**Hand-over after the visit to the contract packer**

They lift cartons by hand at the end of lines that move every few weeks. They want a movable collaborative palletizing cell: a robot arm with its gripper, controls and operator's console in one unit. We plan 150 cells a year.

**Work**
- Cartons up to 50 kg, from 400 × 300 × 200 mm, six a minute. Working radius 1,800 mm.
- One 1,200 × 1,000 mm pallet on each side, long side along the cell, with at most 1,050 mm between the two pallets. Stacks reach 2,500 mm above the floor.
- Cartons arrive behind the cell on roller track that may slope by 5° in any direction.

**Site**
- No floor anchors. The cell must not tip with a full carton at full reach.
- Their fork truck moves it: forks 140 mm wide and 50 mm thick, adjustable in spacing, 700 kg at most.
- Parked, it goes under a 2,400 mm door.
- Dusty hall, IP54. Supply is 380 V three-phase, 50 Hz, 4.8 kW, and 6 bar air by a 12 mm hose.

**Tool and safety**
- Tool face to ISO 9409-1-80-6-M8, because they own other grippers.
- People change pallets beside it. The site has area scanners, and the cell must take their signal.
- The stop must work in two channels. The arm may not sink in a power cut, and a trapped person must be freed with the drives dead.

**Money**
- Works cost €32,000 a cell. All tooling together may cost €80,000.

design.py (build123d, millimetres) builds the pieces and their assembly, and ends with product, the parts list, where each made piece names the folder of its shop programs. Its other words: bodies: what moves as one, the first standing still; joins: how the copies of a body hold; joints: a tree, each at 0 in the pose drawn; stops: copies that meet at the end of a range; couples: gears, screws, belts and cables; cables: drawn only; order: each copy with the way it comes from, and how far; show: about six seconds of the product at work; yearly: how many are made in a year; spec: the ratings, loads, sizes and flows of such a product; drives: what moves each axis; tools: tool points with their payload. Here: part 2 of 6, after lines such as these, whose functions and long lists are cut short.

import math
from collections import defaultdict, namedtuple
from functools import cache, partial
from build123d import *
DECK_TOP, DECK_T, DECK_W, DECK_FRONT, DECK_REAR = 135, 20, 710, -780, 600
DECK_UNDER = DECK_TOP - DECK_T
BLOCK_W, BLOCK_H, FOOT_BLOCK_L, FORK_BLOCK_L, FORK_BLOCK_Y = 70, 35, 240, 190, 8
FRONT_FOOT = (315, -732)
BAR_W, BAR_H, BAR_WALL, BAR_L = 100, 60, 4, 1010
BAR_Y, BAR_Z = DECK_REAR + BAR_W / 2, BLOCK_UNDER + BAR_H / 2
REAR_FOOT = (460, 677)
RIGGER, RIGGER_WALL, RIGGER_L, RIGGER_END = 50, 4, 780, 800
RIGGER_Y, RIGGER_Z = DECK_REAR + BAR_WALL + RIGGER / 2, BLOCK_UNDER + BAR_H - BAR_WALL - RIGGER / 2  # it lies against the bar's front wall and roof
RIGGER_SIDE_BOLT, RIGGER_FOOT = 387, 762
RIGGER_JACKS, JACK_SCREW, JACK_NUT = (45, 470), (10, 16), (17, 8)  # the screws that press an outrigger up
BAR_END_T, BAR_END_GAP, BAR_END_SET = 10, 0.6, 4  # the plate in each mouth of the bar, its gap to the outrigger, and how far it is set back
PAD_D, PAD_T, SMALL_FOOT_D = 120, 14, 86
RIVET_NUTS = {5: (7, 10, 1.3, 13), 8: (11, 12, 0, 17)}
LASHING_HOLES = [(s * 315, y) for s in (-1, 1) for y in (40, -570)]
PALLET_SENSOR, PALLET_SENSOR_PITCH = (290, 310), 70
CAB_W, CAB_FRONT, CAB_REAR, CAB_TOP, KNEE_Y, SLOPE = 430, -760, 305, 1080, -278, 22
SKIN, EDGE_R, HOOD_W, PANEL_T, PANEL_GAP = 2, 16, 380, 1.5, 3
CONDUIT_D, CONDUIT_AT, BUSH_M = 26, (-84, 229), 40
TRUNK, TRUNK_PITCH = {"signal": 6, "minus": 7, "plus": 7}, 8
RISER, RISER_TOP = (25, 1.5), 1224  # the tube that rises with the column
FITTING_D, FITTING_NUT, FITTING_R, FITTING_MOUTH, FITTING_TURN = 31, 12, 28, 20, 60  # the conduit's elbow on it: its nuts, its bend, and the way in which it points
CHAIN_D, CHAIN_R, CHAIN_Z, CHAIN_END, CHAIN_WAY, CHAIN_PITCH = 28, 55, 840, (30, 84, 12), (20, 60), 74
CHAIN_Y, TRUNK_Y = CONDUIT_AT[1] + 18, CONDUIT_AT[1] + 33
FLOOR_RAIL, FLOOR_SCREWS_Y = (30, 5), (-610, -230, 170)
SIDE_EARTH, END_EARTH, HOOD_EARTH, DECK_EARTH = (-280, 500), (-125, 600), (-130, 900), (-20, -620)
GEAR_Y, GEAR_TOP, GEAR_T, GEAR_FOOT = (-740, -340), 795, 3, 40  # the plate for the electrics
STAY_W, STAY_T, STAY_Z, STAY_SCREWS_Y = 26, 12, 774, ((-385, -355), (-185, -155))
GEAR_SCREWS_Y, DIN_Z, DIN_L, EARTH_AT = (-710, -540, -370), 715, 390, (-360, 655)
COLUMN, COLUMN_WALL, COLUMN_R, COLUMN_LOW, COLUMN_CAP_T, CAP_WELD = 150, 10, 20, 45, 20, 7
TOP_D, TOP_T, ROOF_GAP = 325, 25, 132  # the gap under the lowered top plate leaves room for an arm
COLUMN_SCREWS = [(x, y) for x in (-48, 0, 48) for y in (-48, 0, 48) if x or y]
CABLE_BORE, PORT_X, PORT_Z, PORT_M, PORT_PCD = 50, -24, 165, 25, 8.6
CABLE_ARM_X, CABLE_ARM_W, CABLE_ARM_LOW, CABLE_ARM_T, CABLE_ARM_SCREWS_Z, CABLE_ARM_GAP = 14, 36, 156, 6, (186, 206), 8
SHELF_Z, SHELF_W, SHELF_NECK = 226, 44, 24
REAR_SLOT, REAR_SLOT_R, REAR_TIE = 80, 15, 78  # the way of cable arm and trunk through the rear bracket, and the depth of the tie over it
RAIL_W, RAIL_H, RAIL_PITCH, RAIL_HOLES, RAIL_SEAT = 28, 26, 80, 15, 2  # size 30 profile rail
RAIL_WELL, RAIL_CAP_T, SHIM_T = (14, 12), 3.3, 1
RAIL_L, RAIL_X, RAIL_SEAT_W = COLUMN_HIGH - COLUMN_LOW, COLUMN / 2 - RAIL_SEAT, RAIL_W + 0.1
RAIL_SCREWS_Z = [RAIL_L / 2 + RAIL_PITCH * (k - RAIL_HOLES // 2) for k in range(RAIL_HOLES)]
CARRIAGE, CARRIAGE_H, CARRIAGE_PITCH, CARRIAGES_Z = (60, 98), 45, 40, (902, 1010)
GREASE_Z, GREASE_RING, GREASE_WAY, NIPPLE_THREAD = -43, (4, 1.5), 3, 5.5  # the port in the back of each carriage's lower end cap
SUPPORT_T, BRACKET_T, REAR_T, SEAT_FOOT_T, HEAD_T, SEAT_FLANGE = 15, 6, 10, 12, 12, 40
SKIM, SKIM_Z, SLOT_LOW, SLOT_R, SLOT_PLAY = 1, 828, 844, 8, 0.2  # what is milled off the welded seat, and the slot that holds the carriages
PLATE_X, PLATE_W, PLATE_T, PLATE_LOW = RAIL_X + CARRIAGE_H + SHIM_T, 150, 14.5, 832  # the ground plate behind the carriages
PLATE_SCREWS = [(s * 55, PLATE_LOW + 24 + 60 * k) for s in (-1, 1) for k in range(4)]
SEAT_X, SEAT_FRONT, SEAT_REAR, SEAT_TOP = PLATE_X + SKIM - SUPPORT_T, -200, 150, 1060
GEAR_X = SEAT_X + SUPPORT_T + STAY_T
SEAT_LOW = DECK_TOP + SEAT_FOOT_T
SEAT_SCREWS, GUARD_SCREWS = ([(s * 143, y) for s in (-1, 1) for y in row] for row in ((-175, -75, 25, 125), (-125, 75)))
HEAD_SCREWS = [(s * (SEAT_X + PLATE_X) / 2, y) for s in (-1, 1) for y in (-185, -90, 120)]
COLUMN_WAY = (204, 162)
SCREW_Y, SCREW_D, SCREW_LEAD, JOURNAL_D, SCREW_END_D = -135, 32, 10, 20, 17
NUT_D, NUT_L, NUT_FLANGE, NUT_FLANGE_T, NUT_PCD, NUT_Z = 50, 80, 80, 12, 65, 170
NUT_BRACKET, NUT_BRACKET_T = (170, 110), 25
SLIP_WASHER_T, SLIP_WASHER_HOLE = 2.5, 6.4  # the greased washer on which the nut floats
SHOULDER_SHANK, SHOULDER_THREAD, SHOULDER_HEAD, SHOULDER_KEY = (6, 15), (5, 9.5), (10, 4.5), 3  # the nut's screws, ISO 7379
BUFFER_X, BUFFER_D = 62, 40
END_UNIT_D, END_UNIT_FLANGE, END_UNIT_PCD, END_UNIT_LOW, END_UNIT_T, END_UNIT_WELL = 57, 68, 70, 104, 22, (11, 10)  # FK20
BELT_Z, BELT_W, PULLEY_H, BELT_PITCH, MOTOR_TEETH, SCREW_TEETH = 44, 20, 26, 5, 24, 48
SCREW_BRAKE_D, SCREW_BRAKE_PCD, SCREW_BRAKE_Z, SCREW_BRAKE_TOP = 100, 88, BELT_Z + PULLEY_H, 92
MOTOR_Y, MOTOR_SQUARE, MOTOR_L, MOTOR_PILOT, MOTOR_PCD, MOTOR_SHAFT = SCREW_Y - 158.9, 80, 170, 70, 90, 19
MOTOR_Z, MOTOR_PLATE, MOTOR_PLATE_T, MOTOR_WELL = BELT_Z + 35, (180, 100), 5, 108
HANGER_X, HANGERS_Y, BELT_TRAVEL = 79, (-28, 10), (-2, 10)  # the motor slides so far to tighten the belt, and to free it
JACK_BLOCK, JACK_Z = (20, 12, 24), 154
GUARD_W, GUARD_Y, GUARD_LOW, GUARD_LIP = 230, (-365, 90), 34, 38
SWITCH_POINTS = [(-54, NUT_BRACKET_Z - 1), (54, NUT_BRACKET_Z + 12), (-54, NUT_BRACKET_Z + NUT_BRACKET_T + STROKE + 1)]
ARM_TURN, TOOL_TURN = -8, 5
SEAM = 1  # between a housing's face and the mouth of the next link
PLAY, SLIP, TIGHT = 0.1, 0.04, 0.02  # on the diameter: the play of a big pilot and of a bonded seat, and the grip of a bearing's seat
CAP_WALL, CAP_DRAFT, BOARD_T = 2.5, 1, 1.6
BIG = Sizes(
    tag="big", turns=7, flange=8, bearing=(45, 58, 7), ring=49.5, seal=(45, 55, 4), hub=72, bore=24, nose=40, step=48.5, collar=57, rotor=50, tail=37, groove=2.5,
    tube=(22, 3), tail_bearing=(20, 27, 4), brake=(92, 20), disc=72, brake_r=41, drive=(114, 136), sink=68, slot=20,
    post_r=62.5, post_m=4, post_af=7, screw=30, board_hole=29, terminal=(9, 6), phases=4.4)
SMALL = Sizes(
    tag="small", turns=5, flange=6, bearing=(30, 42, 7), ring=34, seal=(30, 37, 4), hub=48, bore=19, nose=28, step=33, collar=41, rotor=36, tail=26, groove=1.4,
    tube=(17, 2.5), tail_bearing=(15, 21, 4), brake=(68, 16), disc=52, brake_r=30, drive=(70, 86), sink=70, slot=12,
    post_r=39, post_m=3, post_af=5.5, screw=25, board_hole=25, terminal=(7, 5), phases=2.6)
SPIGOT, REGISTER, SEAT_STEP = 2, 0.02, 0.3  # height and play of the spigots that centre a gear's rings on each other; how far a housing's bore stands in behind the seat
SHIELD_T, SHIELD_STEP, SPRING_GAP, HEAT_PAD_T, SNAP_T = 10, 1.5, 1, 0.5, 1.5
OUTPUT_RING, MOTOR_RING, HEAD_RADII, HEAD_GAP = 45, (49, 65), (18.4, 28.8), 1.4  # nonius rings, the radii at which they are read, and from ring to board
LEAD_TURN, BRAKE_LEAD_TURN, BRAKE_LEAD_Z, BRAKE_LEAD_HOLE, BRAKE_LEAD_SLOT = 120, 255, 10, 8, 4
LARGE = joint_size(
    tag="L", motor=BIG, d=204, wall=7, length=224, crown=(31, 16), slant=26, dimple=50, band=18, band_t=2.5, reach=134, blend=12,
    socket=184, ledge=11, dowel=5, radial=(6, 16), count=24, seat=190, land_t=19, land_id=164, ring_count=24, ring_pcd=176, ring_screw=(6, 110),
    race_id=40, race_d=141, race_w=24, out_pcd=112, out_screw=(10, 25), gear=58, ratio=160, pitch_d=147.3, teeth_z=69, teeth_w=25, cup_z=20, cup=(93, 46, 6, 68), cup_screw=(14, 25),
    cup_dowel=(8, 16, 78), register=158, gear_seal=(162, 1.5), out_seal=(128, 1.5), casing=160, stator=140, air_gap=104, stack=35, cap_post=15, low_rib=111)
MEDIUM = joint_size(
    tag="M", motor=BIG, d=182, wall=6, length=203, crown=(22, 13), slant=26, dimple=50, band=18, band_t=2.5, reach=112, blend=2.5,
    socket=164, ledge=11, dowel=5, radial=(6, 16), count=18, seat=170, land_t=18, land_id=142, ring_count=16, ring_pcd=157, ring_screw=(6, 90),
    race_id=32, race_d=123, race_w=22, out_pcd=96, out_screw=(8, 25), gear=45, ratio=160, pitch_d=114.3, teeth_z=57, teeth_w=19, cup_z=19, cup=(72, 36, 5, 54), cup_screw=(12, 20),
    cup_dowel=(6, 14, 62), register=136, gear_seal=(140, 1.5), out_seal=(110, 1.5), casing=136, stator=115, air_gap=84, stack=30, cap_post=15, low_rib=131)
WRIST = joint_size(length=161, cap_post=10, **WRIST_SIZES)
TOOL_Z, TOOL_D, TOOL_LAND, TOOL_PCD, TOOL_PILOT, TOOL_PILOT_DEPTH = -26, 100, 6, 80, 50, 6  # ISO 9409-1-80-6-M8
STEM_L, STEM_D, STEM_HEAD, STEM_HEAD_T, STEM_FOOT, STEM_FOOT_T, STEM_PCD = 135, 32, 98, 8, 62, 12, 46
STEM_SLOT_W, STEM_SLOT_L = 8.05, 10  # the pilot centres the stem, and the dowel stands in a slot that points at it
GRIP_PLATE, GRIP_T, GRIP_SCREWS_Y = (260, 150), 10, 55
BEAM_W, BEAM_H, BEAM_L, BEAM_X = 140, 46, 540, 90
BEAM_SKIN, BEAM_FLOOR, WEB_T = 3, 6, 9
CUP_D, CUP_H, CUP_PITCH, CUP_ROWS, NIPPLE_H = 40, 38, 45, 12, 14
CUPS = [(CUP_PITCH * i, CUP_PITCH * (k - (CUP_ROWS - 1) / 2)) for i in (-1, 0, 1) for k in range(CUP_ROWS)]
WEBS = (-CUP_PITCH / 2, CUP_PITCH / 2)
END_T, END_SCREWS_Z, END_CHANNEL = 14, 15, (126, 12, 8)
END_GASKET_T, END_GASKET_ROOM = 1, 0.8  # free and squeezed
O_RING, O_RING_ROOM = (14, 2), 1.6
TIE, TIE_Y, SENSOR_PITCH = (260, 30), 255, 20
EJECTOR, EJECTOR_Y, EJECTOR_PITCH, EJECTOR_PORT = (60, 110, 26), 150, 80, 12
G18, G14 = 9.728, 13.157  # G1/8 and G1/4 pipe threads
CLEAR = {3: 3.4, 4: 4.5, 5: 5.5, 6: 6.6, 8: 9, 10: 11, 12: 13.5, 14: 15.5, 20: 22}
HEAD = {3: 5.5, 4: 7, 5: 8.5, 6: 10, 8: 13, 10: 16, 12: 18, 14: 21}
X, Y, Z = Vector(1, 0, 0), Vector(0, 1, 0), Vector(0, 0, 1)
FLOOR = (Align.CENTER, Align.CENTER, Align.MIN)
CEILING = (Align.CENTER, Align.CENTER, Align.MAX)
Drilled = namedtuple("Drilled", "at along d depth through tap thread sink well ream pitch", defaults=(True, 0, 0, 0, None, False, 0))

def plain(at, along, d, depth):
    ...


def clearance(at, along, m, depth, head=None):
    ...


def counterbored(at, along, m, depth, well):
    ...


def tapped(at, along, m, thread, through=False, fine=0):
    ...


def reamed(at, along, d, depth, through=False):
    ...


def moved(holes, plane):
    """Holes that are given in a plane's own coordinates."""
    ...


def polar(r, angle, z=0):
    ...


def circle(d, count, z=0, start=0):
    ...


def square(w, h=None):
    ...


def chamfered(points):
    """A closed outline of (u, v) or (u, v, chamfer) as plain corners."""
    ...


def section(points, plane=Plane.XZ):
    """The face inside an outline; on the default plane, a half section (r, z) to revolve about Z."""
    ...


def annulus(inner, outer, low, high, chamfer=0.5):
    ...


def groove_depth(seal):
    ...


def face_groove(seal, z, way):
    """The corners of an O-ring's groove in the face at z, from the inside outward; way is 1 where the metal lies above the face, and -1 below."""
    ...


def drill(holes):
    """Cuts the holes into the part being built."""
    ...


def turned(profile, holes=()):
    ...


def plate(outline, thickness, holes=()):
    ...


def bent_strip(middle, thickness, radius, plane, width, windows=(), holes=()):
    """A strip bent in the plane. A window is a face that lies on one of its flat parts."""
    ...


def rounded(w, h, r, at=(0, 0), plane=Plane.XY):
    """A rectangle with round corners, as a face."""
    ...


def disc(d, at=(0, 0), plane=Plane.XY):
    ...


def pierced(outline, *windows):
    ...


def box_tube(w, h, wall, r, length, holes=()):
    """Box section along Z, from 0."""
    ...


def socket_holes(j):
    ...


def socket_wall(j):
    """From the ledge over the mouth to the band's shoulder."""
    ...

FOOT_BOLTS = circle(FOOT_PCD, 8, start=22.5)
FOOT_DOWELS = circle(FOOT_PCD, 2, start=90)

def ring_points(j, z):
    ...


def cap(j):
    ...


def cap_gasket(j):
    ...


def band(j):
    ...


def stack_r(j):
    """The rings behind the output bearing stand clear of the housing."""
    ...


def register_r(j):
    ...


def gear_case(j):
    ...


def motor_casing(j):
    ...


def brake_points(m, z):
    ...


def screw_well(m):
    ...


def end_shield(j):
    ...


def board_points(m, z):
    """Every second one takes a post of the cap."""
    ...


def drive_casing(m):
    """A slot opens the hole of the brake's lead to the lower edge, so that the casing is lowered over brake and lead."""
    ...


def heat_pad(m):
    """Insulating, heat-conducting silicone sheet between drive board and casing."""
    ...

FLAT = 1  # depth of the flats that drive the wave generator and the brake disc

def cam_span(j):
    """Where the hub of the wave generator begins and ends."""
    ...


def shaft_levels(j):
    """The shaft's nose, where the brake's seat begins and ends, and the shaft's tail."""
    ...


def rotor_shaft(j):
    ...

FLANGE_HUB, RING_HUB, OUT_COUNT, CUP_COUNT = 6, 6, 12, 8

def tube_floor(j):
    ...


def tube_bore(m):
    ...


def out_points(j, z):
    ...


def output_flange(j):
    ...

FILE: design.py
def tube_profile(j):
    """One end is pressed into the output flange; the other runs in a bearing in the rotor shaft's tail, and carries the output's encoder ring."""
    m, low, high = j.motor, tube_floor(j), j.rings_z + RING_HUB
    r, bore, shoulder = m.tube[0] / 2, tube_bore(m) / 2, shaft_levels(j)[3] - m.tail_bearing[2] - 0.5
    foot, head = (m.tail_bearing[0] + 2 * TIGHT) / 2, (m.tail_bearing[0] - REGISTER) / 2
    return [(bore, low, 0.3), (foot, low, 0.4), (foot, FLANGE_HUB + 1), (r, FLANGE_HUB + 1), (r, shoulder), (head, shoulder), (head, high, 0.3), (bore, high, 0.8)]


def output_tube(j):
    return turned(tube_profile(j))


# On a drive board, by radius and angle: the screw terminals of the trunk, of which "fused" feeds the wrist,
# and the plugs of the signal cable in the tube, of that beside the motor, and of the brake
TERMINALS = {"big": dict(plus=(46, 12), minus=(46, -8), fused=(47, 42)), "small": dict(plus=(28, 16), minus=(28, -10))}
PLUGS = {"big": dict(tube=(27, -62), side=(58, -22), brake=(58, BRAKE_LEAD_TURN)), "small": dict(tube=(23, -52), side=(34.5, -34), brake=(33, BRAKE_LEAD_TURN))}
PLUG_H = 7.3  # JST GH, mated
# The motor's three terminals stand in a row across the way of its leads: their pitch, and their distance from the axis
PHASE_ROW = {"big": (24, 27), "small": (13.5, 18)}


def board_holes(m):
    return [*((p, CLEAR[m.post_m] - 0.2) for p in board_points(m, 0)), (Vector(), m.board_hole)]


def board_d(m):
    return m.drive[1] + 4


def drive_board(m):
    with BuildPart() as board:
        with BuildSketch():
            Circle(board_d(m) / 2)
            for at, d in board_holes(m):
                with Locations(at):
                    Circle(d / 2, mode=Mode.SUBTRACT)
        extrude(amount=BOARD_T)
    return board.part


# The made pieces of a joint, in each of its sizes

def make_cap_l():
    return cap(LARGE)


def make_cap_m():
    return cap(MEDIUM)


def make_cap_s():
    return cap(WRIST)


def make_cap_gasket_l():
    return cap_gasket(LARGE)


def make_cap_gasket_m():
    return cap_gasket(MEDIUM)


def make_cap_gasket_s():
    return cap_gasket(WRIST)


def make_band_l():
    return band(LARGE)


def make_band_m():
    return band(MEDIUM)


def make_band_s():
    return band(WRIST)


def make_motor_casing_l():
    return motor_casing(LARGE)


def make_motor_casing_m():
    return motor_casing(MEDIUM)


def make_motor_casing_s():
    return motor_casing(WRIST)


def make_rotor_shaft_l():
    return rotor_shaft(LARGE)


def make_rotor_shaft_m():
    return rotor_shaft(MEDIUM)


def make_rotor_shaft_s():
    return rotor_shaft(WRIST)


def make_output_flange_l():
    return output_flange(LARGE)


def make_output_flange_m():
    return output_flange(MEDIUM)


def make_output_flange_s():
    return output_flange(WRIST)


def make_output_tube_l():
    return output_tube(LARGE)


def make_output_tube_m():
    return output_tube(MEDIUM)


def make_output_tube_s():
    return output_tube(WRIST)


def make_gear_case_l():
    return gear_case(LARGE)


def make_gear_case_m():
    return gear_case(MEDIUM)


def make_gear_case_s():
    return gear_case(WRIST)


def make_end_shield_l():
    return end_shield(LARGE)


def make_end_shield_m():
    return end_shield(MEDIUM)


def make_end_shield_s():
    return end_shield(WRIST)


def make_drive_casing_big():
    return drive_casing(BIG)


def make_drive_casing_small():
    return drive_casing(SMALL)


def make_heat_pad_big():
    return heat_pad(BIG)


def make_heat_pad_small():
    return heat_pad(SMALL)


def make_drive_board_big():
    return drive_board(BIG)


def make_drive_board_small():
    return drive_board(SMALL)


# Its bought parts
FLEX_WALL = 1


def circular_spline(j):
    bore, recess, shoulder = j.pitch_d / 2 + 0.1, j.register / 2, j.teeth_z + SPIGOT
    ring = [(bore, j.teeth_z, 0.5), (register_r(j), j.teeth_z, 0.5), (register_r(j), shoulder), *face_groove(j.gear_seal, shoulder, 1), (stack_r(j), shoulder, 0.5),
            (stack_r(j), j.flange_z, 0.5), *face_groove(j.gear_seal, j.flange_z, -1)[::-1], (recess, j.flange_z, 0.4), (recess, j.teeth_end - 0.3), (bore, j.teeth_end - 0.3)]
    return turned(ring, [clearance(p, Z, j.ring_screw[0], j.flange_z - shoulder) for p in ring_points(j, shoulder)])


def cup_points(j, z):
    return circle(j.cup[3], CUP_COUNT, z, 180 / CUP_COUNT)


def cup_dowel_points(j, z):
    return circle(j.cup_dowel[2], 2, z)


def flexspline(j):
    d, bore, thickness, _ = j.cup
    r, boss, floor, mouth = j.pitch_d / 2, (d - REGISTER) / 2, j.cup_z + thickness, j.teeth_end - 1
    cup = [(bore / 2, j.cup_z, 0.5), (boss, j.cup_z, 0.5), (boss, floor - 0.8), (r - 0.4, floor - 0.8), (r - 0.4, j.teeth_z - 1), (r, j.teeth_z), (r, mouth),
           (r - FLEX_WALL, mouth), (r - FLEX_WALL, floor), (bore / 2, floor)]
    return turned(cup, [*(clearance(p, Z, j.cup_screw[0], thickness) for p in cup_points(j, j.cup_z)),
                        *(reamed(p, Z, j.cup_dowel[0] + 0.01, thickness, True) for p in cup_dowel_points(j, j.cup_z))])


def with_flat(profile, d, low, high):
    """A ring whose bore has the flat of the rotor shaft."""
    with BuildPart() as ring:
        revolve(section(profile), Axis.Z)
        with BuildSketch(Plane.XY.offset(low)):
            Circle(d / 2 + 1)
            split(bisect_by=Plane.YZ.offset(d / 2 - FLAT + 0.03), keep=Keep.TOP)
        extrude(amount=high - low)
    return ring.part


def wave_generator(j):
    m, (low, high) = j.motor, cam_span(j)
    r, bore, dish, front, back = j.pitch_d / 2 - FLEX_WALL - 0.05, m.nose / 2, m.hub / 2 + 2, j.teeth_z + 1, j.teeth_end - 1.5
    cam = [(bore, low), (bore + 6, low, 0.5), (bore + 6, front), (r, front, 0.5), (r, back, 0.5), (dish, back), (dish, high), (bore, high, 0.4)]
    return with_flat(cam, m.nose, low, high - 2)


def race_vee(j, gap):
    """The raceway of the crossed rollers."""
    r, mid, half = j.race_d / 2 + gap, j.race_w / 2, j.race_w / 4
    return [(r, mid - half), (r + half, mid), (r, mid + half)]


def inner_race_holes(j):
    return [*(tapped(p, Z, j.out_screw[0], j.race_w, True) for p in out_points(j, 0)), *(tapped(p, -Z, j.cup_screw[0], j.cup_z, True) for p in cup_points(j, j.cup_z))]


def inner_race(j):
    """Its recess centres the flexspline, and its bore the output flange. The two dowel holes are reamed together with the flexspline's."""
    r, recess, (d, length, _) = j.race_d / 2, j.cup[0] / 2, j.cup_dowel
    ring = [(j.race_id / 2, 0, 0.5), *face_groove(j.out_seal, 0, 1), (r, 0), *race_vee(j, 0), (r, j.race_w), (recess, j.race_w, 0.4), (recess, j.cup_z), (j.race_id / 2, j.cup_z, 0.5)]
    return turned(ring, inner_race_holes(j) + [reamed(p, -Z, d, length - j.cup[2]) for p in cup_dowel_points(j, j.cup_z)])


def outer_race(j):
    r, pilot, mouth, top = j.race_d / 2 + 0.1, (j.seat - PLAY) / 2, max(j.race_d, j.pitch_d) / 2 + 1.5, j.race_w + SPIGOT
    ring = [(r, SEAM), (pilot, SEAM, 0.3), (pilot, j.race_w, 0.5), *face_groove(j.gear_seal, j.race_w, -1)[::-1], (register_r(j), j.race_w),
            (register_r(j), top, 0.5), (mouth, top), (mouth, j.race_w), (r, j.race_w), *race_vee(j, 0.1)[::-1]]
    return turned(ring, [counterbored(p, Z, j.ring_screw[0], j.race_w - SEAM, screw_well(j.ring_screw[0])) for p in ring_points(j, SEAM)])


def stator(j):
    m = j.motor
    inner, outer = j.air_gap / 2 + 2, j.stator / 2 - 3.5
    with BuildPart() as iron:
        revolve(section(annulus(j.air_gap + 1, j.stator, 0, j.stack)), Axis.Z)
        with BuildSketch(Plane.XY.offset(-m.turns)):
            with PolarLocations((inner + outer) / 2, 12):
                RectangleRounded(outer - inner, 0.44 * inner, 2)
        extrude(amount=j.stack + 2 * m.turns)
    return iron.part


def motor_rotor(j):
    return turned(annulus(j.motor.rotor, j.air_gap, 0, j.stack))


def bearing_ring(size, split_d, outer):
    bore, d, width = size
    r = split_d / 2 + 0.05 * outer
    race = [(r, 0), (r, 0.3 * width), (r + 0.2 * width, width / 2), (r, 0.7 * width), (r, width)]
    edge = (d if outer else bore) / 2
    return turned([*race, (edge, width, 0.4), (edge, 0, 0.4)])


def wave_spring(m):
    """Drawn flat in the gap that it is pressed into."""
    return turned(annulus(m.bearing[1] - 5.5, m.bearing[1] - 0.8, 0, SPRING_GAP, 0.1))


def lip_seal(m):
    bore, d, width = m.seal
    return turned([(d / 2, 0, 0.4), (d / 2, width, 0.4), (bore / 2 + 0.6, width), (bore / 2 - 0.2, 1.5), (bore / 2 - 0.2, 0.8), (bore / 2 + 1, 0.8), (bore / 2 + 1.6, width - 1.2), (d / 2 - 1, width - 1.2), (d / 2 - 1, 0)])


def lead_bush(m):
    """Its slit faces the casing's slot, and lets the brake's lead in; the slit is not drawn."""
    r, wall = BRAKE_LEAD_HOLE / 2 + 0.1, (m.drive[1] - m.drive[0]) / 2
    return turned([(2, -wall), (r, -wall, 0.5), (r, 0), (r + 1.5, 0), (r + 1.5, 1.5, 0.5), (2, 1.5, 0.5)])


def retaining_ring(m, d):
    """A spiral ring without lugs, drawn closed."""
    return turned(annulus(d - m.groove, d + 3.5, 0, SNAP_T, 0))


DISC_Z, DISC_FLOAT = (5, 9), 0.3


def brake_body(m):
    """Its foot holds the rear bearing's outer ring in the end shield."""
    (d, high), r, low, top = m.brake, m.ring / 2 + 2, DISC_Z[0] - 0.2, DISC_Z[1] + 0.2
    magnet = [(r, 0), (d / 2, 0, 0.5), (d / 2, high, 0.5), (r, high), (r, top), (m.disc / 2 + 1, top), (m.disc / 2 + 1, low), (r, low)]
    return turned(magnet, [counterbored(p, -Z, m.post_m, high, screw_well(m.post_m)) for p in brake_points(m, high)])


def brake_disc(j):
    """It floats on the flat of the rotor shaft, between a shoulder and the encoder's hub."""
    m, (_, seat_from, seat_to, _) = j.motor, shaft_levels(j)
    r, low, high = m.nose / 2, seat_from - j.brake_z + DISC_FLOAT, seat_to - j.brake_z - DISC_FLOAT
    outline = [(r, low), (r + 3, low), (r + 3, DISC_Z[0]), (m.disc / 2, DISC_Z[0]), (m.disc / 2, DISC_Z[1]), (r + 3, DISC_Z[1]), (r + 3, high), (r, high)]
    return with_flat(outline, m.nose, DISC_Z[0] + 1, high)


SET_SCREW, MOTOR_SET_Z, OUTPUT_SET_Z = (3, 4), -5.5, 3


def set_screw_hole(inner, outer, z, m=SET_SCREW[0]):
    return [tapped((0, outer / 2, z), -Y, m, (outer - inner) / 2, True)]


def motor_ring_hole(m):
    return set_screw_hole(m.tail, MOTOR_RING[1], MOTOR_SET_Z)


def motor_ring(m):
    """The motor's encoder ring reaches round that of the output, so that both lie in one plane."""
    r, inner, outer = m.tail / 2, MOTOR_RING[0] / 2, MOTOR_RING[1] / 2
    return turned([(r, -8, 0.2), (outer, -8), (outer, 0), (inner, 0), (inner, -3), (r, -3)], motor_ring_hole(m))


def output_ring_hole(m):
    return set_screw_hole(m.tail_bearing[0], m.board_hole - 2, OUTPUT_SET_Z)


def output_ring(m):
    """Its foot stands on the inner ring of the tube's bearing, and its hub reaches through the board."""
    r, hub, outer = m.tail_bearing[0] / 2, m.board_hole / 2 - 1, OUTPUT_RING / 2
    return turned([(r, -3.5), (r + 1, -3.5), (r + 1, -2.5), (outer, -2.5), (outer, 0), (hub, 0), (hub, RING_HUB, 0.5), (r, RING_HUB)], output_ring_hole(m))


POST_STUD, POST_THREAD = 8, 6.5


def post_hole(m, length):
    return [tapped((0, 0, length), -Z, m.post_m, POST_THREAD)]


def post(m, length):
    with BuildPart() as spacer:
        with BuildSketch():
            RegularPolygon(m.post_af / 2, 6, major_radius=False)
        extrude(amount=length)
        Cylinder(m.post_m / 2, POST_STUD, align=CEILING)
        drill(post_hole(m, length))
    return spacer.part


# ================================================================ Gripper

def tool_profile():
    j = WRIST
    return [(TOOL_PILOT / 2, TOOL_Z, 0.5), (TOOL_D / 2, TOOL_Z, 1), (TOOL_D / 2, TOOL_Z + TOOL_LAND), (j.d / 2, -SEAM - j.band - 2), (j.d / 2, -SEAM - j.band), *socket_wall(j)[::-1],
            (0, -j.band), (0, TOOL_Z + TOOL_PILOT_DEPTH), (TOOL_PILOT / 2, TOOL_Z + TOOL_PILOT_DEPTH)]


def tool_screws(z):
    return circle(TOOL_PCD, 6, z, 30)


def tool_holes():
    return [*(tapped(p, Z, 8, -TOOL_Z - WRIST.band, True) for p in tool_screws(TOOL_Z)), reamed((-TOOL_PCD / 2, 0, TOOL_Z), Z, 8, 9)]


def make_tool_flange():
    return turned(tool_profile(), tool_holes() + socket_holes(WRIST))


def stem_profile():
    r, low, pilot = STEM_D / 2, -STEM_L, TOOL_PILOT / 2 - 0.02
    return [(0, low), (STEM_FOOT / 2, low, 0.5), (STEM_FOOT / 2, low + STEM_FOOT_T), (r, low + STEM_FOOT_T, 3), (r, -STEM_HEAD_T, 3), (STEM_HEAD / 2, -STEM_HEAD_T),
            (STEM_HEAD / 2, 0, 0.5), (pilot, 0), (pilot, 4, 0.8), (0, 4)]


def stem_screws(z):
    return circle(STEM_PCD, 4, z, 45)


STEM_SLOT = Plane((-TOOL_PCD / 2, 0, 0), x_dir=X, z_dir=Z)


def stem_holes():
    return [*(clearance(p, -Z, 8, STEM_HEAD_T) for p in tool_screws(0)), *(tapped(p, Z, 8, STEM_FOOT_T, True) for p in stem_screws(-STEM_L))]


def make_tool_stem():
    with BuildPart() as stem:
        revolve(section(stem_profile()), Axis.Z)
        with BuildSketch(STEM_SLOT):
            SlotOverall(STEM_SLOT_L, STEM_SLOT_W)
        extrude(amount=-STEM_HEAD_T, mode=Mode.SUBTRACT)
        drill(stem_holes())
    return stem.part


WEB_X = [s * BEAM_X + x for s in (-1, 1) for x in WEBS]


def grip_plate_outline():
    with BuildSketch() as outline:
        RectangleRounded(*GRIP_PLATE, 12)
        with Locations((-BEAM_X, 0), (BEAM_X, 0)):
            RectangleRounded(50, 70, 12, mode=Mode.SUBTRACT)
    return outline.sketch


def grip_plate_holes():
    return [*(clearance(p, Z, 8, GRIP_T, "sunk") for p in stem_screws(0)), *(clearance((x, s * GRIP_SCREWS_Y, 0), Z, 5, GRIP_T) for x in WEB_X for s in (-1, 1))]


def make_gripper_plate():
    return plate(grip_plate_outline(), GRIP_T, grip_plate_holes())


def tie_outline():
    with BuildSketch() as outline:
        RectangleRounded(*TIE, 5)
    return outline.sketch


def tie_holes():
    return [*(clearance((x, 0, 0), Z, 5, GRIP_T) for x in WEB_X), *(clearance((s * SENSOR_PITCH / 2, 0, 0), Z, 4, GRIP_T) for s in (-1, 1)), plain((0, 0, 0), Z, 6, GRIP_T)]


def make_tie_bar():
    return plate(tie_outline(), GRIP_T, tie_holes())


def chamber_sides():
    wall = BEAM_W / 2 - BEAM_SKIN - 1
    edges = [-wall, *(x + s * WEB_T / 2 for x in WEBS for s in (-1, 1)), wall]
    return list(zip(edges[::2], edges[1::2]))


def beam_section():
    """Outline and chambers of the extrusion, as (x, z) with its top at z = 0."""
    w, high, low = BEAM_W / 2, -BEAM_SKIN, BEAM_FLOOR - BEAM_H
    side = [(w, -BEAM_H, 1), (w, -20), (w - 1.5, -19), (w - 1.5, -15), (w, -14), (w, 0, 1)]
    chambers = [chamfered([(a, low, 1.5), (b, low, 1.5), (b, high, 1.5), (a, high, 1.5)]) for a, b in chamber_sides()]
    return chamfered(side + [(-p[0], *p[1:]) for p in side[::-1]]), chambers


END_POINTS = [(x, s * END_SCREWS_Z) for x in WEBS for s in (-1, 1)]
EJECTOR_SCREWS = [(x, s * EJECTOR_PITCH / 2) for x, s in zip(WEBS, (-1, 1))]


def beam_holes():
    top = [(x, s * y) for x in WEBS for s in (-1, 1) for y in (GRIP_SCREWS_Y, TIE_Y)] + [(x, EJECTOR_Y + y) for x, y in EJECTOR_SCREWS]
    return [*(tapped((x, y, -BEAM_H), Z, G18, BEAM_FLOOR, True) for x, y in CUPS), *(tapped((x, y, 0), -Z, 5, 12) for x, y in top), plain((0, EJECTOR_Y, 0), -Z, EJECTOR_PORT, BEAM_SKIN),
            *(tapped((x, s * BEAM_L / 2, z - BEAM_H / 2), -s * Y, 4, 8) for x, z in END_POINTS for s in (-1, 1))]


def make_vacuum_bar():
    outline, chambers = beam_section()
    with BuildPart() as beam:
        extrude(section(outline), BEAM_L / 2, both=True)
        for chamber in chambers:
            extrude(section(chamber), BEAM_L / 2, both=True, mode=Mode.SUBTRACT)
        drill(beam_holes())
    return beam.part


def end_block_holes():
    return [clearance((x, y, END_T), -Z, 4, END_T, "sunk") for x, y in END_POINTS]


def make_end_block():
    with BuildPart() as block:
        with BuildSketch():
            RectangleRounded(BEAM_W, BEAM_H, 2)
        extrude(amount=END_T)
        with BuildSketch():  # the channel that joins the bar's three chambers
            SlotOverall(*END_CHANNEL[:2])
        extrude(amount=END_CHANNEL[2], mode=Mode.SUBTRACT)
        drill(end_block_holes())
    return block.part


def bar_gasket_outline():
    """It closes round each screw, and leaves the channel open."""
    with BuildSketch() as gasket:
        RectangleRounded(BEAM_W, BEAM_H, 2)
        add([rounded(b - a, BEAM_H - 2 * BEAM_FLOOR, 2, ((a + b) / 2, 0)) for a, b in chamber_sides()], mode=Mode.SUBTRACT)
        Rectangle(*END_CHANNEL[:2], mode=Mode.SUBTRACT)
        add([disc(CLEAR[4], p) for p in END_POINTS], mode=Mode.SUBTRACT)
    return gasket.face()


def make_bar_gasket():
    return plate(bar_gasket_outline(), END_GASKET_T)


def make_cup_nipple():
    with BuildPart() as nipple:
        with BuildSketch():
            RegularPolygon(8, 6, major_radius=False)
        extrude(amount=-NIPPLE_H)
        Cylinder(G18 / 2, BEAM_FLOOR, align=FLOOR)
        Cylinder(2, 3 * NIPPLE_H, mode=Mode.SUBTRACT)
    return nipple.part


def make_suction_cup():
    r = CUP_D / 2
    folds = [(9, 0), (11, -4), (r - 1, -9), (r - 7, -15), (r - 1, -21), (r - 7, -27), (r, -CUP_H + 1), (r, -CUP_H)]
    return turned([(2, 0), *folds, *((x - 2, z) for x, z in folds[:1:-1]), (8, -5), (2, -5)])


def make_ejector():
    w, length, high = EJECTOR
    with BuildPart() as ejector:
        with BuildSketch():
            RectangleRounded(w, length, 4)
        extrude(amount=high)
        with BuildSketch(Plane.XZ.offset(-length / 2)):  # silencer
            with Locations((0, high / 2 + 1)):
                Circle(11)
        extrude(amount=-28)
        with Locations((0, -30, high)):  # air fitting
            Cylinder(7, 12, align=FLOOR)
        revolve(section(annulus(O_RING[0] - 0.2, O_RING[0] + 2.6 * O_RING[1], -1, O_RING_ROOM, 0)), Axis.Z, mode=Mode.SUBTRACT)
        drill([*(clearance((x, y, high), -Z, 5, high) for x, y in EJECTOR_SCREWS), Drilled(Vector(), Z, EJECTOR_PORT, 14, False)])
    return ejector.part


CARTON_SENSOR_HOLES = [tapped((s * SENSOR_PITCH / 2, 0, 0), -Z, 4, 8) for s in (-1, 1)]


def make_carton_sensor():
    with BuildPart() as sensor:
        with Locations((0, -8, 0)):
            Box(34, 42, 38, align=CEILING)
        with Locations((0, -17, -38)):
            Cylinder(11, 36, align=CEILING)
        drill(CARTON_SENSOR_HOLES)
    return sensor.part


# ================================================================ Base

def either_side(x, y):
    return [(-x, y), (x, y)]


END_UNIT_SCREWS = [(p.X, SCREW_Y + p.Y) for p in circle(END_UNIT_PCD, 4, start=45)]
HANGERS = [p for y in HANGERS_Y for p in either_side(HANGER_X, MOTOR_Y + y)]
SCREW_BRAKE_SCREWS = [(p.X, SCREW_Y + p.Y) for p in circle(SCREW_BRAKE_PCD, 3, start=30)]
FLOOR_X = CAB_W / 2 - SKIN - FLOOR_RAIL[0] / 2
FLOOR_SCREWS = [p for y in FLOOR_SCREWS_Y for p in either_side(FLOOR_X, y)]
GEAR_SCREWS = [(GEAR_X - GEAR_FOOT + 15, y) for y in GEAR_SCREWS_Y]
SENSOR_SCREWS = [(x, y + s * PALLET_SENSOR_PITCH / 2) for x, y in either_side(*PALLET_SENSOR) for s in (-1, 1)]


def deck_outline():
    """The column hangs through the deck, and the lift's belt runs under it; the motor with its pulley lifts out through the front opening."""
    with BuildSketch() as deck:
        with Locations((0, (DECK_FRONT + DECK_REAR) / 2)):
            Rectangle(DECK_W, DECK_REAR - DECK_FRONT)
        fillet(deck.vertices().group_by(Axis.Y)[0], 12)
        add([rounded(*COLUMN_WAY, 10), disc(END_UNIT_D + 0.6, (0, SCREW_Y)), rounded(MOTOR_WELL + 22, MOTOR_PLATE[1] + 26, 4, (0, MOTOR_Y + 8))], mode=Mode.SUBTRACT)
        add([disc(CLEAR[20], p) for p in either_side(*FRONT_FOOT)], mode=Mode.SUBTRACT)
    return deck.face()


def deck_holes():
    sizes = [(12, SEAT_SCREWS), (10, LASHING_HOLES), (8, HANGERS + FLOOR_SCREWS + GEAR_SCREWS + either_side(BUFFER_X, SCREW_Y)),
             (6, [*END_UNIT_SCREWS, DECK_EARTH]), (5, SENSOR_SCREWS + SCREW_BRAKE_SCREWS)]
    return [tapped((x, y, DECK_T), -Z, m, DECK_T, True) for m, points in sizes for x, y in points] + guard_screw_holes(DECK_T)


def guard_screw_holes(thickness):
    return [clearance((x, y, thickness), -Z, 6, thickness) for x, y in GUARD_SCREWS]


def make_deck():
    return plate(deck_outline(), DECK_T, deck_holes())


FOOT_BLOCK_HOLES = [tapped((0, FRONT_FOOT[1] - DECK_FRONT, BLOCK_H), -Z, 20, BLOCK_H, True)]


def block(length, holes=()):
    with BuildPart() as bar:
        Box(BLOCK_W, length, BLOCK_H, align=(Align.CENTER, Align.MIN, Align.MIN))
        if holes:
            drill(holes)
    return bar.part


def make_foot_block():
    return block(FOOT_BLOCK_L, FOOT_BLOCK_HOLES)


def make_fork_block():
    """One of a truck's forks goes in behind it, the other between the foot block and the belt guard."""
    return block(FORK_BLOCK_L)


def rear_bar_holes():
    """The bar lies along its own Z; its X is the cell's y, and its Y the cell's z."""
    low, rigger = -BAR_H / 2, RIGGER_Y - BAR_Y
    holes = []
    for s in (-1, 1):
        holes += [clearance((REAR_FOOT[1] - BAR_Y, low, BAR_L / 2 + s * REAR_FOOT[0]), Y, 20, BAR_WALL),
                  clearance((-BAR_W / 2, RIGGER_Z - BAR_Z, BAR_L / 2 + s * RIGGER_SIDE_BOLT), X, 8, BAR_WALL),
                  *(clearance((rigger, low, BAR_L / 2 + s * x), Y, JACK_SCREW[0], BAR_WALL) for x in RIGGER_JACKS)]
    return holes


def make_rear_bar():
    return box_tube(BAR_W, BAR_H, BAR_WALL, 2 * BAR_WALL, BAR_L, rear_bar_holes())


def bar_end_outline():
    """It closes the mouth behind the outrigger, and ties the roof to the floor where the outrigger bears on it. In the cell's (y, z)."""
    front, rear = RIGGER_Y + RIGGER / 2 + BAR_END_GAP, BAR_Y + BAR_W / 2 - BAR_WALL - 0.1
    with BuildSketch() as end:
        with Locations(((front + rear) / 2, BAR_Z)):
            Rectangle(rear - front, BAR_H - 2 * BAR_WALL - 0.2)
        fillet(end.vertices().group_by(Axis.X)[-1], BAR_WALL + 1)
    return end.face()


def make_bar_end():
    return plate(bar_end_outline(), BAR_END_T)


def outrigger_holes():
    start, r = RIGGER_END - RIGGER_L, RIGGER / 2
    nuts = [((s * r, 0, RIGGER_SIDE_BOLT - start), -s * X) for s in (-1, 1)]
    return [*(Drilled(Vector(at), along, RIVET_NUTS[8][0], RIGGER_WALL, sink=RIVET_NUTS[8][1]) for at, along in nuts), clearance((0, -r, RIGGER_FOOT - start), Y, 12, RIGGER_WALL)]


def make_outrigger():
    return box_tube(RIGGER, RIGGER, RIGGER_WALL, 2 * RIGGER_WALL, RIGGER_L, outrigger_holes())


def make_tube_plug():
    with BuildPart() as plug:
        extrude(rounded(RIGGER, RIGGER, 2 * RIGGER_WALL), 4)
        extrude(rounded(RIGGER - 2 * RIGGER_WALL, RIGGER - 2 * RIGGER_WALL, RIGGER_WALL), -12)
        extrude(rounded(RIGGER - 14, RIGGER - 14, 2), -12, mode=Mode.SUBTRACT)
    return plug.part


def make_foot_pad():
    return turned([(0, 0), (PAD_D / 2, 0, 2), (PAD_D / 2, PAD_T), (0, PAD_T)])

def make_foot_dish():
    return turned([(0, 0), (PAD_D / 2, 0), (PAD_D / 2, 4, 2), (24, 10), (18, 14), (0, 14)])


def foot_stem(m, across, low, top):
    with BuildPart() as stem:
        Cylinder(m / 2, top - low, align=FLOOR)
        with BuildSketch(Plane.XY.offset(4)):
            RegularPolygon(across / 2, 6, major_radius=False)
        extrude(amount=10)
    return stem.part


STEM_LOW, SMALL_STEM_LOW = PAD_T + 14, 40


def make_small_foot():
    r = SMALL_FOOT_D / 2
    return turned([(0, 0), (r, 0, 2), (r, 12), (r - 10, 24), (16, 36), (12, SMALL_STEM_LOW), (0, SMALL_STEM_LOW)])


def make_pallet_sensor():
    with BuildPart() as sensor:
        extrude(rounded(40, PALLET_SENSOR_PITCH + 20, 4), 12)
        drill([clearance((0, s * PALLET_SENSOR_PITCH / 2, 12), -Z, 5, 12, "well") for s in (-1, 1)])
    return sensor.part


def make_mains_plug():
    return turned([(0, 0), (17, 0, 2), (17, 48), (11, 62), (11, 72), (0, 72)])


# ================================================================ Lift

def column_holes():
    return [*(tapped((s * RAIL_X, 0, z), -s * X, 8, COLUMN_WALL - RAIL_SEAT, True) for s in (-1, 1) for z in RAIL_SCREWS_Z),
            tapped((PORT_X, COLUMN / 2, PORT_Z - COLUMN_LOW), -Y, PORT_M, COLUMN_WALL, True, 1.5),
            *(tapped((CABLE_ARM_X, COLUMN / 2, z - COLUMN_LOW), -Y, 8, COLUMN_WALL, True) for z in CABLE_ARM_SCREWS_Z)]


def make_column():
    with BuildPart() as column:
        add(box_tube(COLUMN, COLUMN, COLUMN_WALL, COLUMN_R, RAIL_L))
        with Locations(*((s * COLUMN / 2, 0, 0) for s in (-1, 1))):
            Box(2 * RAIL_SEAT, RAIL_SEAT_W, RAIL_L, align=FLOOR, mode=Mode.SUBTRACT)
        drill(column_holes())
    return column.part


def column_cap_outline():
    """It is let into the tube, whose end stays free for a fillet weld all round; in that 1,650 N m make less than 20 MPa."""
    ledge = COLUMN_WALL + 0.1
    return pierced(rounded(COLUMN - 2 * ledge, COLUMN - 2 * ledge, COLUMN_R - ledge), disc(CABLE_BORE))


def column_cap_holes():
    return [tapped((x, y, COLUMN_CAP_T), -Z, 12, COLUMN_CAP_T, True) for x, y in COLUMN_SCREWS]


def make_column_cap():
    return plate(column_cap_outline(), COLUMN_CAP_T, column_cap_holes())


def top_plate_outline():
    return pierced(disc(TOP_D), disc(CABLE_BORE))


def top_plate_holes():
    turn = Plane.XY.rotated((0, 0, ARM_TURN)).offset(TOP_T)
    return [*(clearance((x, y, TOP_T), -Z, 12, TOP_T, "sunk") for x, y in COLUMN_SCREWS),
            *moved([*(tapped(p, -Z, 12, TOP_T, True) for p in FOOT_BOLTS), *(reamed(p, -Z, 8, 12) for p in FOOT_DOWELS)], turn)]


def make_top_plate():
    return plate(top_plate_outline(), TOP_T, top_plate_holes())


NUT_SCREWS = [polar(NUT_PCD / 2, a) for a in (45, 90, 135, 225, 270, 315)]
NUT_FLOAT = (CLEAR[8] - SHOULDER_SHANK[0]) / 2
NUT_SEAT_D, NUT_SEAT_DEPTH = NUT_FLANGE + 2 * NUT_FLOAT + 1, SKIM + SLIP_WASHER_T


def nut_bracket_outline():
    """Its origin is the ball screw's axis."""
    (w, length), root = NUT_BRACKET, -COLUMN / 2 - SCREW_Y
    with BuildSketch() as bracket:
        Polygon((-w / 2, root - length), (w / 2, root - length), (w / 2, root - 30), (COLUMN / 2 - COLUMN_R, root), (COLUMN_R - COLUMN / 2, root), (-w / 2, root - 30), align=None)
        Circle(NUT_D / 2 + NUT_FLOAT + 0.3, mode=Mode.SUBTRACT)
    return bracket.face()


def nut_bracket_holes():
    return [tapped(p + Z * NUT_SEAT_DEPTH, Z, SHOULDER_THREAD[0], 12) for p in NUT_SCREWS]


def make_nut_bracket():
    """The seat of the nut's flange is milled after welding, square to the rail seats."""
    with BuildPart() as bracket:
        extrude(nut_bracket_outline(), NUT_BRACKET_T, dir=Z)
        Cylinder(NUT_SEAT_D / 2, NUT_SEAT_DEPTH, align=FLOOR, mode=Mode.SUBTRACT)
        drill(nut_bracket_holes())
    return bracket.part


def slip_washer_outline():
    return pierced(disc(NUT_FLANGE), disc(NUT_D + 2 * NUT_FLOAT), *(disc(SLIP_WASHER_HOLE, p) for p in NUT_SCREWS))


def make_slip_washer():
    """The column rests on the nut through it, and can lean under the arm's moment without bending the ball screw."""
    return plate(slip_washer_outline(), SLIP_WASHER_T)


SHELF_FRONT, RISER_LOW = SEAT_REAR + CABLE_ARM_GAP, SHELF_Z + CABLE_ARM_T
ARM_ROOT_Y, ARM_POST_Y, ARM_FLOOR_Z = (v + CABLE_ARM_T / 2 for v in (COLUMN / 2, SHELF_FRONT, CABLE_ARM_LOW))
CABLE_ARM = dict(thickness=CABLE_ARM_T, radius=2 * CABLE_ARM_T, plane=Plane.YZ, width=CABLE_ARM_W, middle=[
    (ARM_ROOT_Y, CABLE_ARM_SCREWS_Z[1] + 12), (ARM_ROOT_Y, ARM_FLOOR_Z), (ARM_POST_Y, ARM_FLOOR_Z), (ARM_POST_Y, SHELF_Z)])
CHAIN_SCREWS = [(0, s * CHAIN_PITCH / 2) for s in (-1, 1)]


def cable_arm_holes():
    """The driver reaches the two screws through the post."""
    return [*(clearance((0, COLUMN / 2, z), Y, 8, CABLE_ARM_T) for z in CABLE_ARM_SCREWS_Z),
            *(plain((0, SHELF_FRONT + CABLE_ARM_T, z), -Y, HEAD[8] + 1, CABLE_ARM_T) for z in CABLE_ARM_SCREWS_Z)]


def make_cable_arm():
    """It dips to pass the rear bracket as low as it can, which leaves that a deep tie, and rises behind it to the chain shelf."""
    return bent_strip(**CABLE_ARM, holes=cable_arm_holes())


def shelf_outline():
    """It carries the riser and the moving end of the energy chain, and reaches round the chain's hanging leg to the cable arm."""
    left, right, end = CONDUIT_AT[0] - SHELF_W / 2, CONDUIT_AT[0] + SHELF_W / 2, CABLE_ARM_X + CABLE_ARM_W / 2
    neck, rear = SHELF_FRONT + SHELF_NECK, CHAIN_Y + CHAIN_END[1] / 2 + 3
    corners = [(left, SHELF_FRONT, 30), (end, SHELF_FRONT), (end, neck, 3), (right, neck, 12), (right, rear, 3), (left, rear, 3)]
    return pierced(section(corners, Plane.XY), disc(RISER[0] - 2 * RISER[1], CONDUIT_AT), rounded(CHAIN_WAY[0], 3.5 * TRUNK_PITCH, 5, (CONDUIT_AT[0], TRUNK_Y)))


def shelf_holes():
    return [clearance((CONDUIT_AT[0] + x, CHAIN_Y + y, CABLE_ARM_T), -Z, 4, CABLE_ARM_T) for x, y in CHAIN_SCREWS]


def make_chain_shelf():
    return plate(shelf_outline(), CABLE_ARM_T, shelf_holes())


def make_riser():
    """The gripper's tubes and leads rise in it through the roof, so that the conduit begins on the lift and needn't follow its stroke."""
    d, wall = RISER
    return plate(pierced(disc(d), disc(d - 2 * wall)), RISER_TOP - RISER_LOW)


def make_conduit_fitting():
    """A swept elbow with a nut at each end. It turns the conduit flat along its X, under the sweep of the shoulder housing."""
    r, outer, bore, conduit = RISER[0] / 2, FITTING_D / 2, RISER[0] / 2 - RISER[1], CONDUIT_D / 2 + 0.1
    mouth = Plane((FITTING_R, 0, FITTING_R + 2), x_dir=Z, z_dir=X)
    with BuildPart() as elbow:
        revolve(section([(r, -FITTING_NUT), (outer, -FITTING_NUT, 1), (outer, 2, 1), (bore, 2), (bore, 0), (r, 0)]), Axis.Z)
        revolve(pierced(disc(2 * conduit), disc(2 * bore)).moved(Location((0, 0, 2))), Axis((FITTING_R, 0, 2), Y), 90)
        add(turned([(bore, 0), (outer, 0, 1), (outer, FITTING_MOUTH, 0.8), (conduit, FITTING_MOUTH), (conduit, 4), (bore, 4)]).moved(mouth.location))
    return elbow.part


CHAIN_END_HOLES = [tapped((*p, 0), -Z, 4, CHAIN_END[2], True) for p in CHAIN_SCREWS]


def make_chain_end():
    with BuildPart() as end:
        extrude(pierced(rounded(*CHAIN_END[:2], 3), rounded(*CHAIN_WAY, 3)), CHAIN_END[2], dir=-Z)
        drill(CHAIN_END_HOLES)
    return end.part


def rail_section(grip=0):
    """Its X points away from the column. grip: how far inside the rail's faces the outline lies."""
    w = RAIL_W / 2 - grip
    side = [(0, w), (9, w), (12, w - 3), (17, w - 3), (20, w), (RAIL_H - grip, w, 1)]
    return section(side + [(p[0], -p[1], *p[2:]) for p in side[::-1]], Plane.XY)


def make_rail():
    with BuildPart() as rail:
        extrude(rail_section(), RAIL_L, dir=Z)
        drill([counterbored((RAIL_H, 0, z), -X, 8, RAIL_H, RAIL_WELL) for z in RAIL_SCREWS_Z])
    return rail.part


def make_rail_cap():
    """It closes a screw's well flush with the rail, so that no dirt passes the wiper in it."""
    return turned([(0, -RAIL_CAP_T), (RAIL_WELL[0] / 2, -RAIL_CAP_T, 0.5), (RAIL_WELL[0] / 2, 0), (0, 0)])


CARRIAGE_HOLES = [tapped((CARRIAGE_H, y, z), -X, 8, 10) for y, z in square(CARRIAGE_PITCH)]


def make_carriage():
    w, out = RAIL_W / 2 + 0.05, CARRIAGE[0] / 2
    side = [(RAIL_H + 0.05, w), (19.95, w), (16.95, w - 3), (12.05, w - 3), (9.05, w), (6, w), (6, out), (CARRIAGE_H, out, 1)]
    with BuildPart() as carriage:
        extrude(section(side + [(p[0], -p[1], *p[2:]) for p in side[::-1]], Plane.XY), CARRIAGE[1] / 2, both=True)
        seat = (GREASE_RING[0] + 2 * GREASE_RING[1] + 0.2, groove_depth(GREASE_RING))
        drill([*CARRIAGE_HOLES, Drilled(Vector(CARRIAGE_H, 0, GREASE_Z), -X, GREASE_WAY, CARRIAGE_H - RAIL_H, well=seat)])
    return carriage.part


def make_shim():
    """It is peeled until it fills the gap between a carriage and its plate."""
    return plate(pierced(rounded(*CARRIAGE, 2), *(disc(CLEAR[8], p) for p in square(CARRIAGE_PITCH)), disc(GREASE_WAY, (0, GREASE_Z))), SHIM_T)


def make_grease_nipple():  # DIN 71412 A
    with BuildPart() as nipple:
        revolve(section([(1, -NIPPLE_THREAD), (3, -NIPPLE_THREAD, 0.5), (3, 3), (2.2, 4), (2.2, 5.5), (3.25, 7), (3.25, 8), (1.8, 10.5), (0, 10.5), (0, 8), (1, 8)]), Axis.Z)
        with BuildSketch():
            RegularPolygon(3.5, 6, major_radius=False)
            Circle(2, mode=Mode.SUBTRACT)
        extrude(amount=3)
    return nipple.part


SEAT_L, SEAT_MID, SEAT_H = SEAT_REAR - SEAT_FRONT, (SEAT_REAR + SEAT_FRONT) / 2, SEAT_TOP - SEAT_LOW
CARRIAGE_SCREWS = [(y, z + dz) for z in CARRIAGES_Z for y, dz in square(CARRIAGE_PITCH)]


SUPPORT_CLAMPS = [(y, z) for y in (SEAT_FRONT + 35, SEAT_REAR - 35) for z in (SEAT_LOW + 50, SKIM_Z - 20)]  # holes by which it is held for milling


def support_outline(stock=0):
    """In the cell's (y, z). The carriages stand in the open slot, whose sides back their screws against the arm's moment fore and aft."""
    with BuildSketch() as support:
        with Locations((SEAT_MID, SEAT_LOW + SEAT_H / 2)):
            Rectangle(SEAT_L, SEAT_H)
        add([rounded(220, 250, 40, (SEAT_MID, z)) for z in (345, 665)] + [disc(12, p) for p in SUPPORT_CLAMPS], mode=Mode.SUBTRACT)
        add(rounded(CARRIAGE[0] + SLOT_PLAY - 2 * stock, 2 * (SEAT_TOP - SLOT_LOW - stock), SLOT_R, (0, SEAT_TOP)), mode=Mode.SUBTRACT)
    return support.face()


def support_holes():
    milled = SUPPORT_T - SKIM
    return [*(tapped((y, z, milled), -Z, 10, milled, True) for y, z in PLATE_SCREWS), *(tapped((y, SEAT_TOP, milled / 2), -Y, 8, 16) for x, y in HEAD_SCREWS if x > 0),
            *(tapped((y, STAY_Z, SUPPORT_T), -Z, 8, SUPPORT_T, True) for y in STAY_SCREWS_Y[1])]


def make_rail_support():
    """Its slot and the top of its outer face are milled after the seat is welded."""
    with BuildPart() as support:
        extrude(support_outline(), SUPPORT_T, dir=Z)
        with Locations((SEAT_MID, SKIM_Z, SUPPORT_T)):
            Box(SEAT_L, SEAT_TOP - SKIM_Z, SKIM, align=(Align.CENTER, Align.MIN, Align.MAX), mode=Mode.SUBTRACT)
        drill(support_holes())
    return support.part


def make_left_rail_support():
    with BuildPart() as support:
        add(make_rail_support())
        mirror(about=Plane.XY, mode=Mode.REPLACE)
    return support.part


def carriage_plate_outline():
    return rounded(PLATE_W, SEAT_TOP - PLATE_LOW - 2, 6, (0, (SEAT_TOP + PLATE_LOW) / 2 - 1))


def carriage_plate_holes():
    """Grease goes from a nipple through plate and shim into each carriage."""
    return [*(clearance((y, z, 0), Z, m, PLATE_T) for m, points in ((8, CARRIAGE_SCREWS), (10, PLATE_SCREWS)) for y, z in points),
            *(tapped((0, z + GREASE_Z, PLATE_T), -Z, 6, PLATE_T, True) for z in CARRIAGES_Z)]


def make_carriage_plate():
    return plate(carriage_plate_outline(), PLATE_T, carriage_plate_holes())


def bracket_outline(front):
    """In the cell's (x, z). The rear bracket has a slot in which the trunk and the cable arm rise; the tie over it takes the arm's moment sideways."""
    with BuildSketch() as bracket:
        with Locations((0, SEAT_LOW + SEAT_H / 2)):
            Rectangle(2 * SEAT_X, SEAT_H)
        add([rounded(150, 300, 30, (0, z)) for z in (410, 770)] if front else rounded(REAR_SLOT, 2 * (SEAT_H - REAR_TIE), REAR_SLOT_R, (0, SEAT_LOW)), mode=Mode.SUBTRACT)
    return bracket.face()


SWITCH_HOLES = [tapped((x, z, BRACKET_T), -Z, 12, BRACKET_T, True, fine=1) for x, z in SWITCH_POINTS]


def make_front_bracket():
    return plate(bracket_outline(True), BRACKET_T, SWITCH_HOLES)


def make_rear_bracket():
    """1,650 N m sideways make 55 MPa in the corners under its tie, and 60 without the head plate's help."""
    return plate(bracket_outline(False), REAR_T)


def seat_foot_outline():
    return pierced(rounded(2 * (SEAT_X + SUPPORT_T + SEAT_FLANGE), SEAT_L + 24, 10, (0, SEAT_MID)), rounded(COLUMN_WAY[0], SEAT_L - 24, 10, (0, SEAT_MID)),
                   *(disc(CLEAR[12], p) for p in SEAT_SCREWS))


def make_seat_foot():
    return plate(seat_foot_outline(), SEAT_FOOT_T, guard_screw_holes(SEAT_FOOT_T))


def head_plate_outline():
    return pierced(rounded(2 * (SEAT_X + SUPPORT_T + 6), SEAT_L, 6, (0, SEAT_MID)), rounded(*COLUMN_WAY, 10))


TOP_BEARING = (JOURNAL_D, 47, 14)


def head_plate_holes():
    """The screw holes are wide, so that the plate can be lined up with the ball nut at the top of its stroke. A screw holds 3 kN by friction, and gets 2.3 at most."""
    return [*(plain((x, y, HEAD_T), -Z, 9.5, HEAD_T) for x, y in HEAD_SCREWS), *(tapped((x, y, HEAD_T), -Z, 8, HEAD_T, True) for x, y in either_side(BUFFER_X, SCREW_Y)),
            reamed((0, SCREW_Y, HEAD_T), -Z, TOP_BEARING[1] - TIGHT, HEAD_T, True)]


def make_head_plate():
    return plate(head_plate_outline(), HEAD_T, head_plate_holes())


MOTOR_SCREWS = circle(MOTOR_PCD, 4, start=45)
CRADLE_HALF = [(MOTOR_PLATE[0] / 2, DECK_TOP + MOTOR_PLATE_T / 2), ((MOTOR_WELL + MOTOR_PLATE_T) / 2, DECK_TOP + MOTOR_PLATE_T / 2), ((MOTOR_WELL + MOTOR_PLATE_T) / 2, MOTOR_Z - MOTOR_PLATE_T / 2)]
CRADLE = dict(middle=[(-x, z) for x, z in CRADLE_HALF] + CRADLE_HALF[::-1], thickness=MOTOR_PLATE_T, radius=MOTOR_PLATE_T, plane=Plane.XZ, width=MOTOR_PLATE[1])


def motor_plate_windows():
    floor, travel = Plane.XY.offset(MOTOR_Z), BELT_TRAVEL[1] - BELT_TRAVEL[0]
    with BuildSketch(Plane.XY.offset(DECK_TOP)) as slots:
        with Locations(*((x, y - MOTOR_Y - sum(BELT_TRAVEL) / 2) for x, y in HANGERS)):
            SlotCenterToCenter(travel, CLEAR[8], rotation=90)
    return [disc(MOTOR_PILOT + 0.4, plane=floor), *(disc(CLEAR[6], p, floor) for p in MOTOR_SCREWS), *slots.sketch.faces()]


def make_motor_plate():
    """A cradle that hangs the motor through the deck; it is screwed down, and the belt is tightened, from inside the cabinet."""
    return bent_strip(**CRADLE, windows=motor_plate_windows())


JACK_HOLE = [tapped((0, -JACK_BLOCK[1] / 2, JACK_Z - DECK_TOP - MOTOR_PLATE_T), Y, 6, JACK_BLOCK[1], True)]


def make_jack_block():
    """Its screw bears on the front bracket, and keeps the belt tight."""
    with BuildPart() as jack:
        Box(*JACK_BLOCK, align=FLOOR)
        drill(JACK_HOLE)
    return jack.part


GUARD_MID = sum(GUARD_Y) / 2
CLINCH_NUT = (8.7, 11, 4)  # M6: shank, body and height
GUARD_HALF = [(GUARD_W / 2 + GUARD_LIP + 4, DECK_UNDER - SKIN / 2), (GUARD_W / 2, DECK_UNDER - SKIN / 2), (GUARD_W / 2, GUARD_LOW + SKIN / 2)]
GUARD = dict(middle=[(-x, z) for x, z in GUARD_HALF] + GUARD_HALF[::-1], thickness=SKIN, radius=SKIN, plane=Plane.XZ, width=GUARD_Y[1] - GUARD_Y[0])


def guard_windows():
    return [disc(CLINCH_NUT[0], (x, y - GUARD_MID), Plane.XY.offset(DECK_UNDER)) for x, y in GUARD_SCREWS]


def make_belt_guard():
    """It closes the deck's openings from below, round belt and column, and slides out to the front."""
    return bent_strip(**GUARD, windows=guard_windows())


def make_clinch_nut():
    shank, body, high = CLINCH_NUT
    return turned([(3, -0.9), (shank / 2, -0.9), (shank / 2, 0), (body / 2, 0), (body / 2, high), (3, high)])


def guard_end_outline():
    w = (GUARD_W + SKIN) / 2
    return section([(-w, GUARD_LOW), (w, GUARD_LOW), (w, DECK_UNDER), (-w, DECK_UNDER)], Plane.XY)


def make_guard_end():
    return plate(guard_end_outline(), SKIN)


LOCK_NUT_H, KEY_L, END_WASHER_T = 11, 18, 2
PULLEY_KEY_Z, BRAKE_KEY_Z = BELT_Z + 4, SCREW_BRAKE_Z + 2
KEYS = {SCREW_END_D: 5, MOTOR_SHAFT: 6}  # DIN 6885
SHAFT_END_HOLE = [tapped((0, 0, BELT_Z), Z, 6, 12)]
END_UNIT_TOP = DECK_TOP + END_UNIT_T


def keyway(d, z=PULLEY_KEY_Z):
    """The room of a parallel key in a shaft of that diameter and in its hub."""
    return parallel_key(KEYS[d]).moved(Location((d / 2 - 0.5, 0, z)))
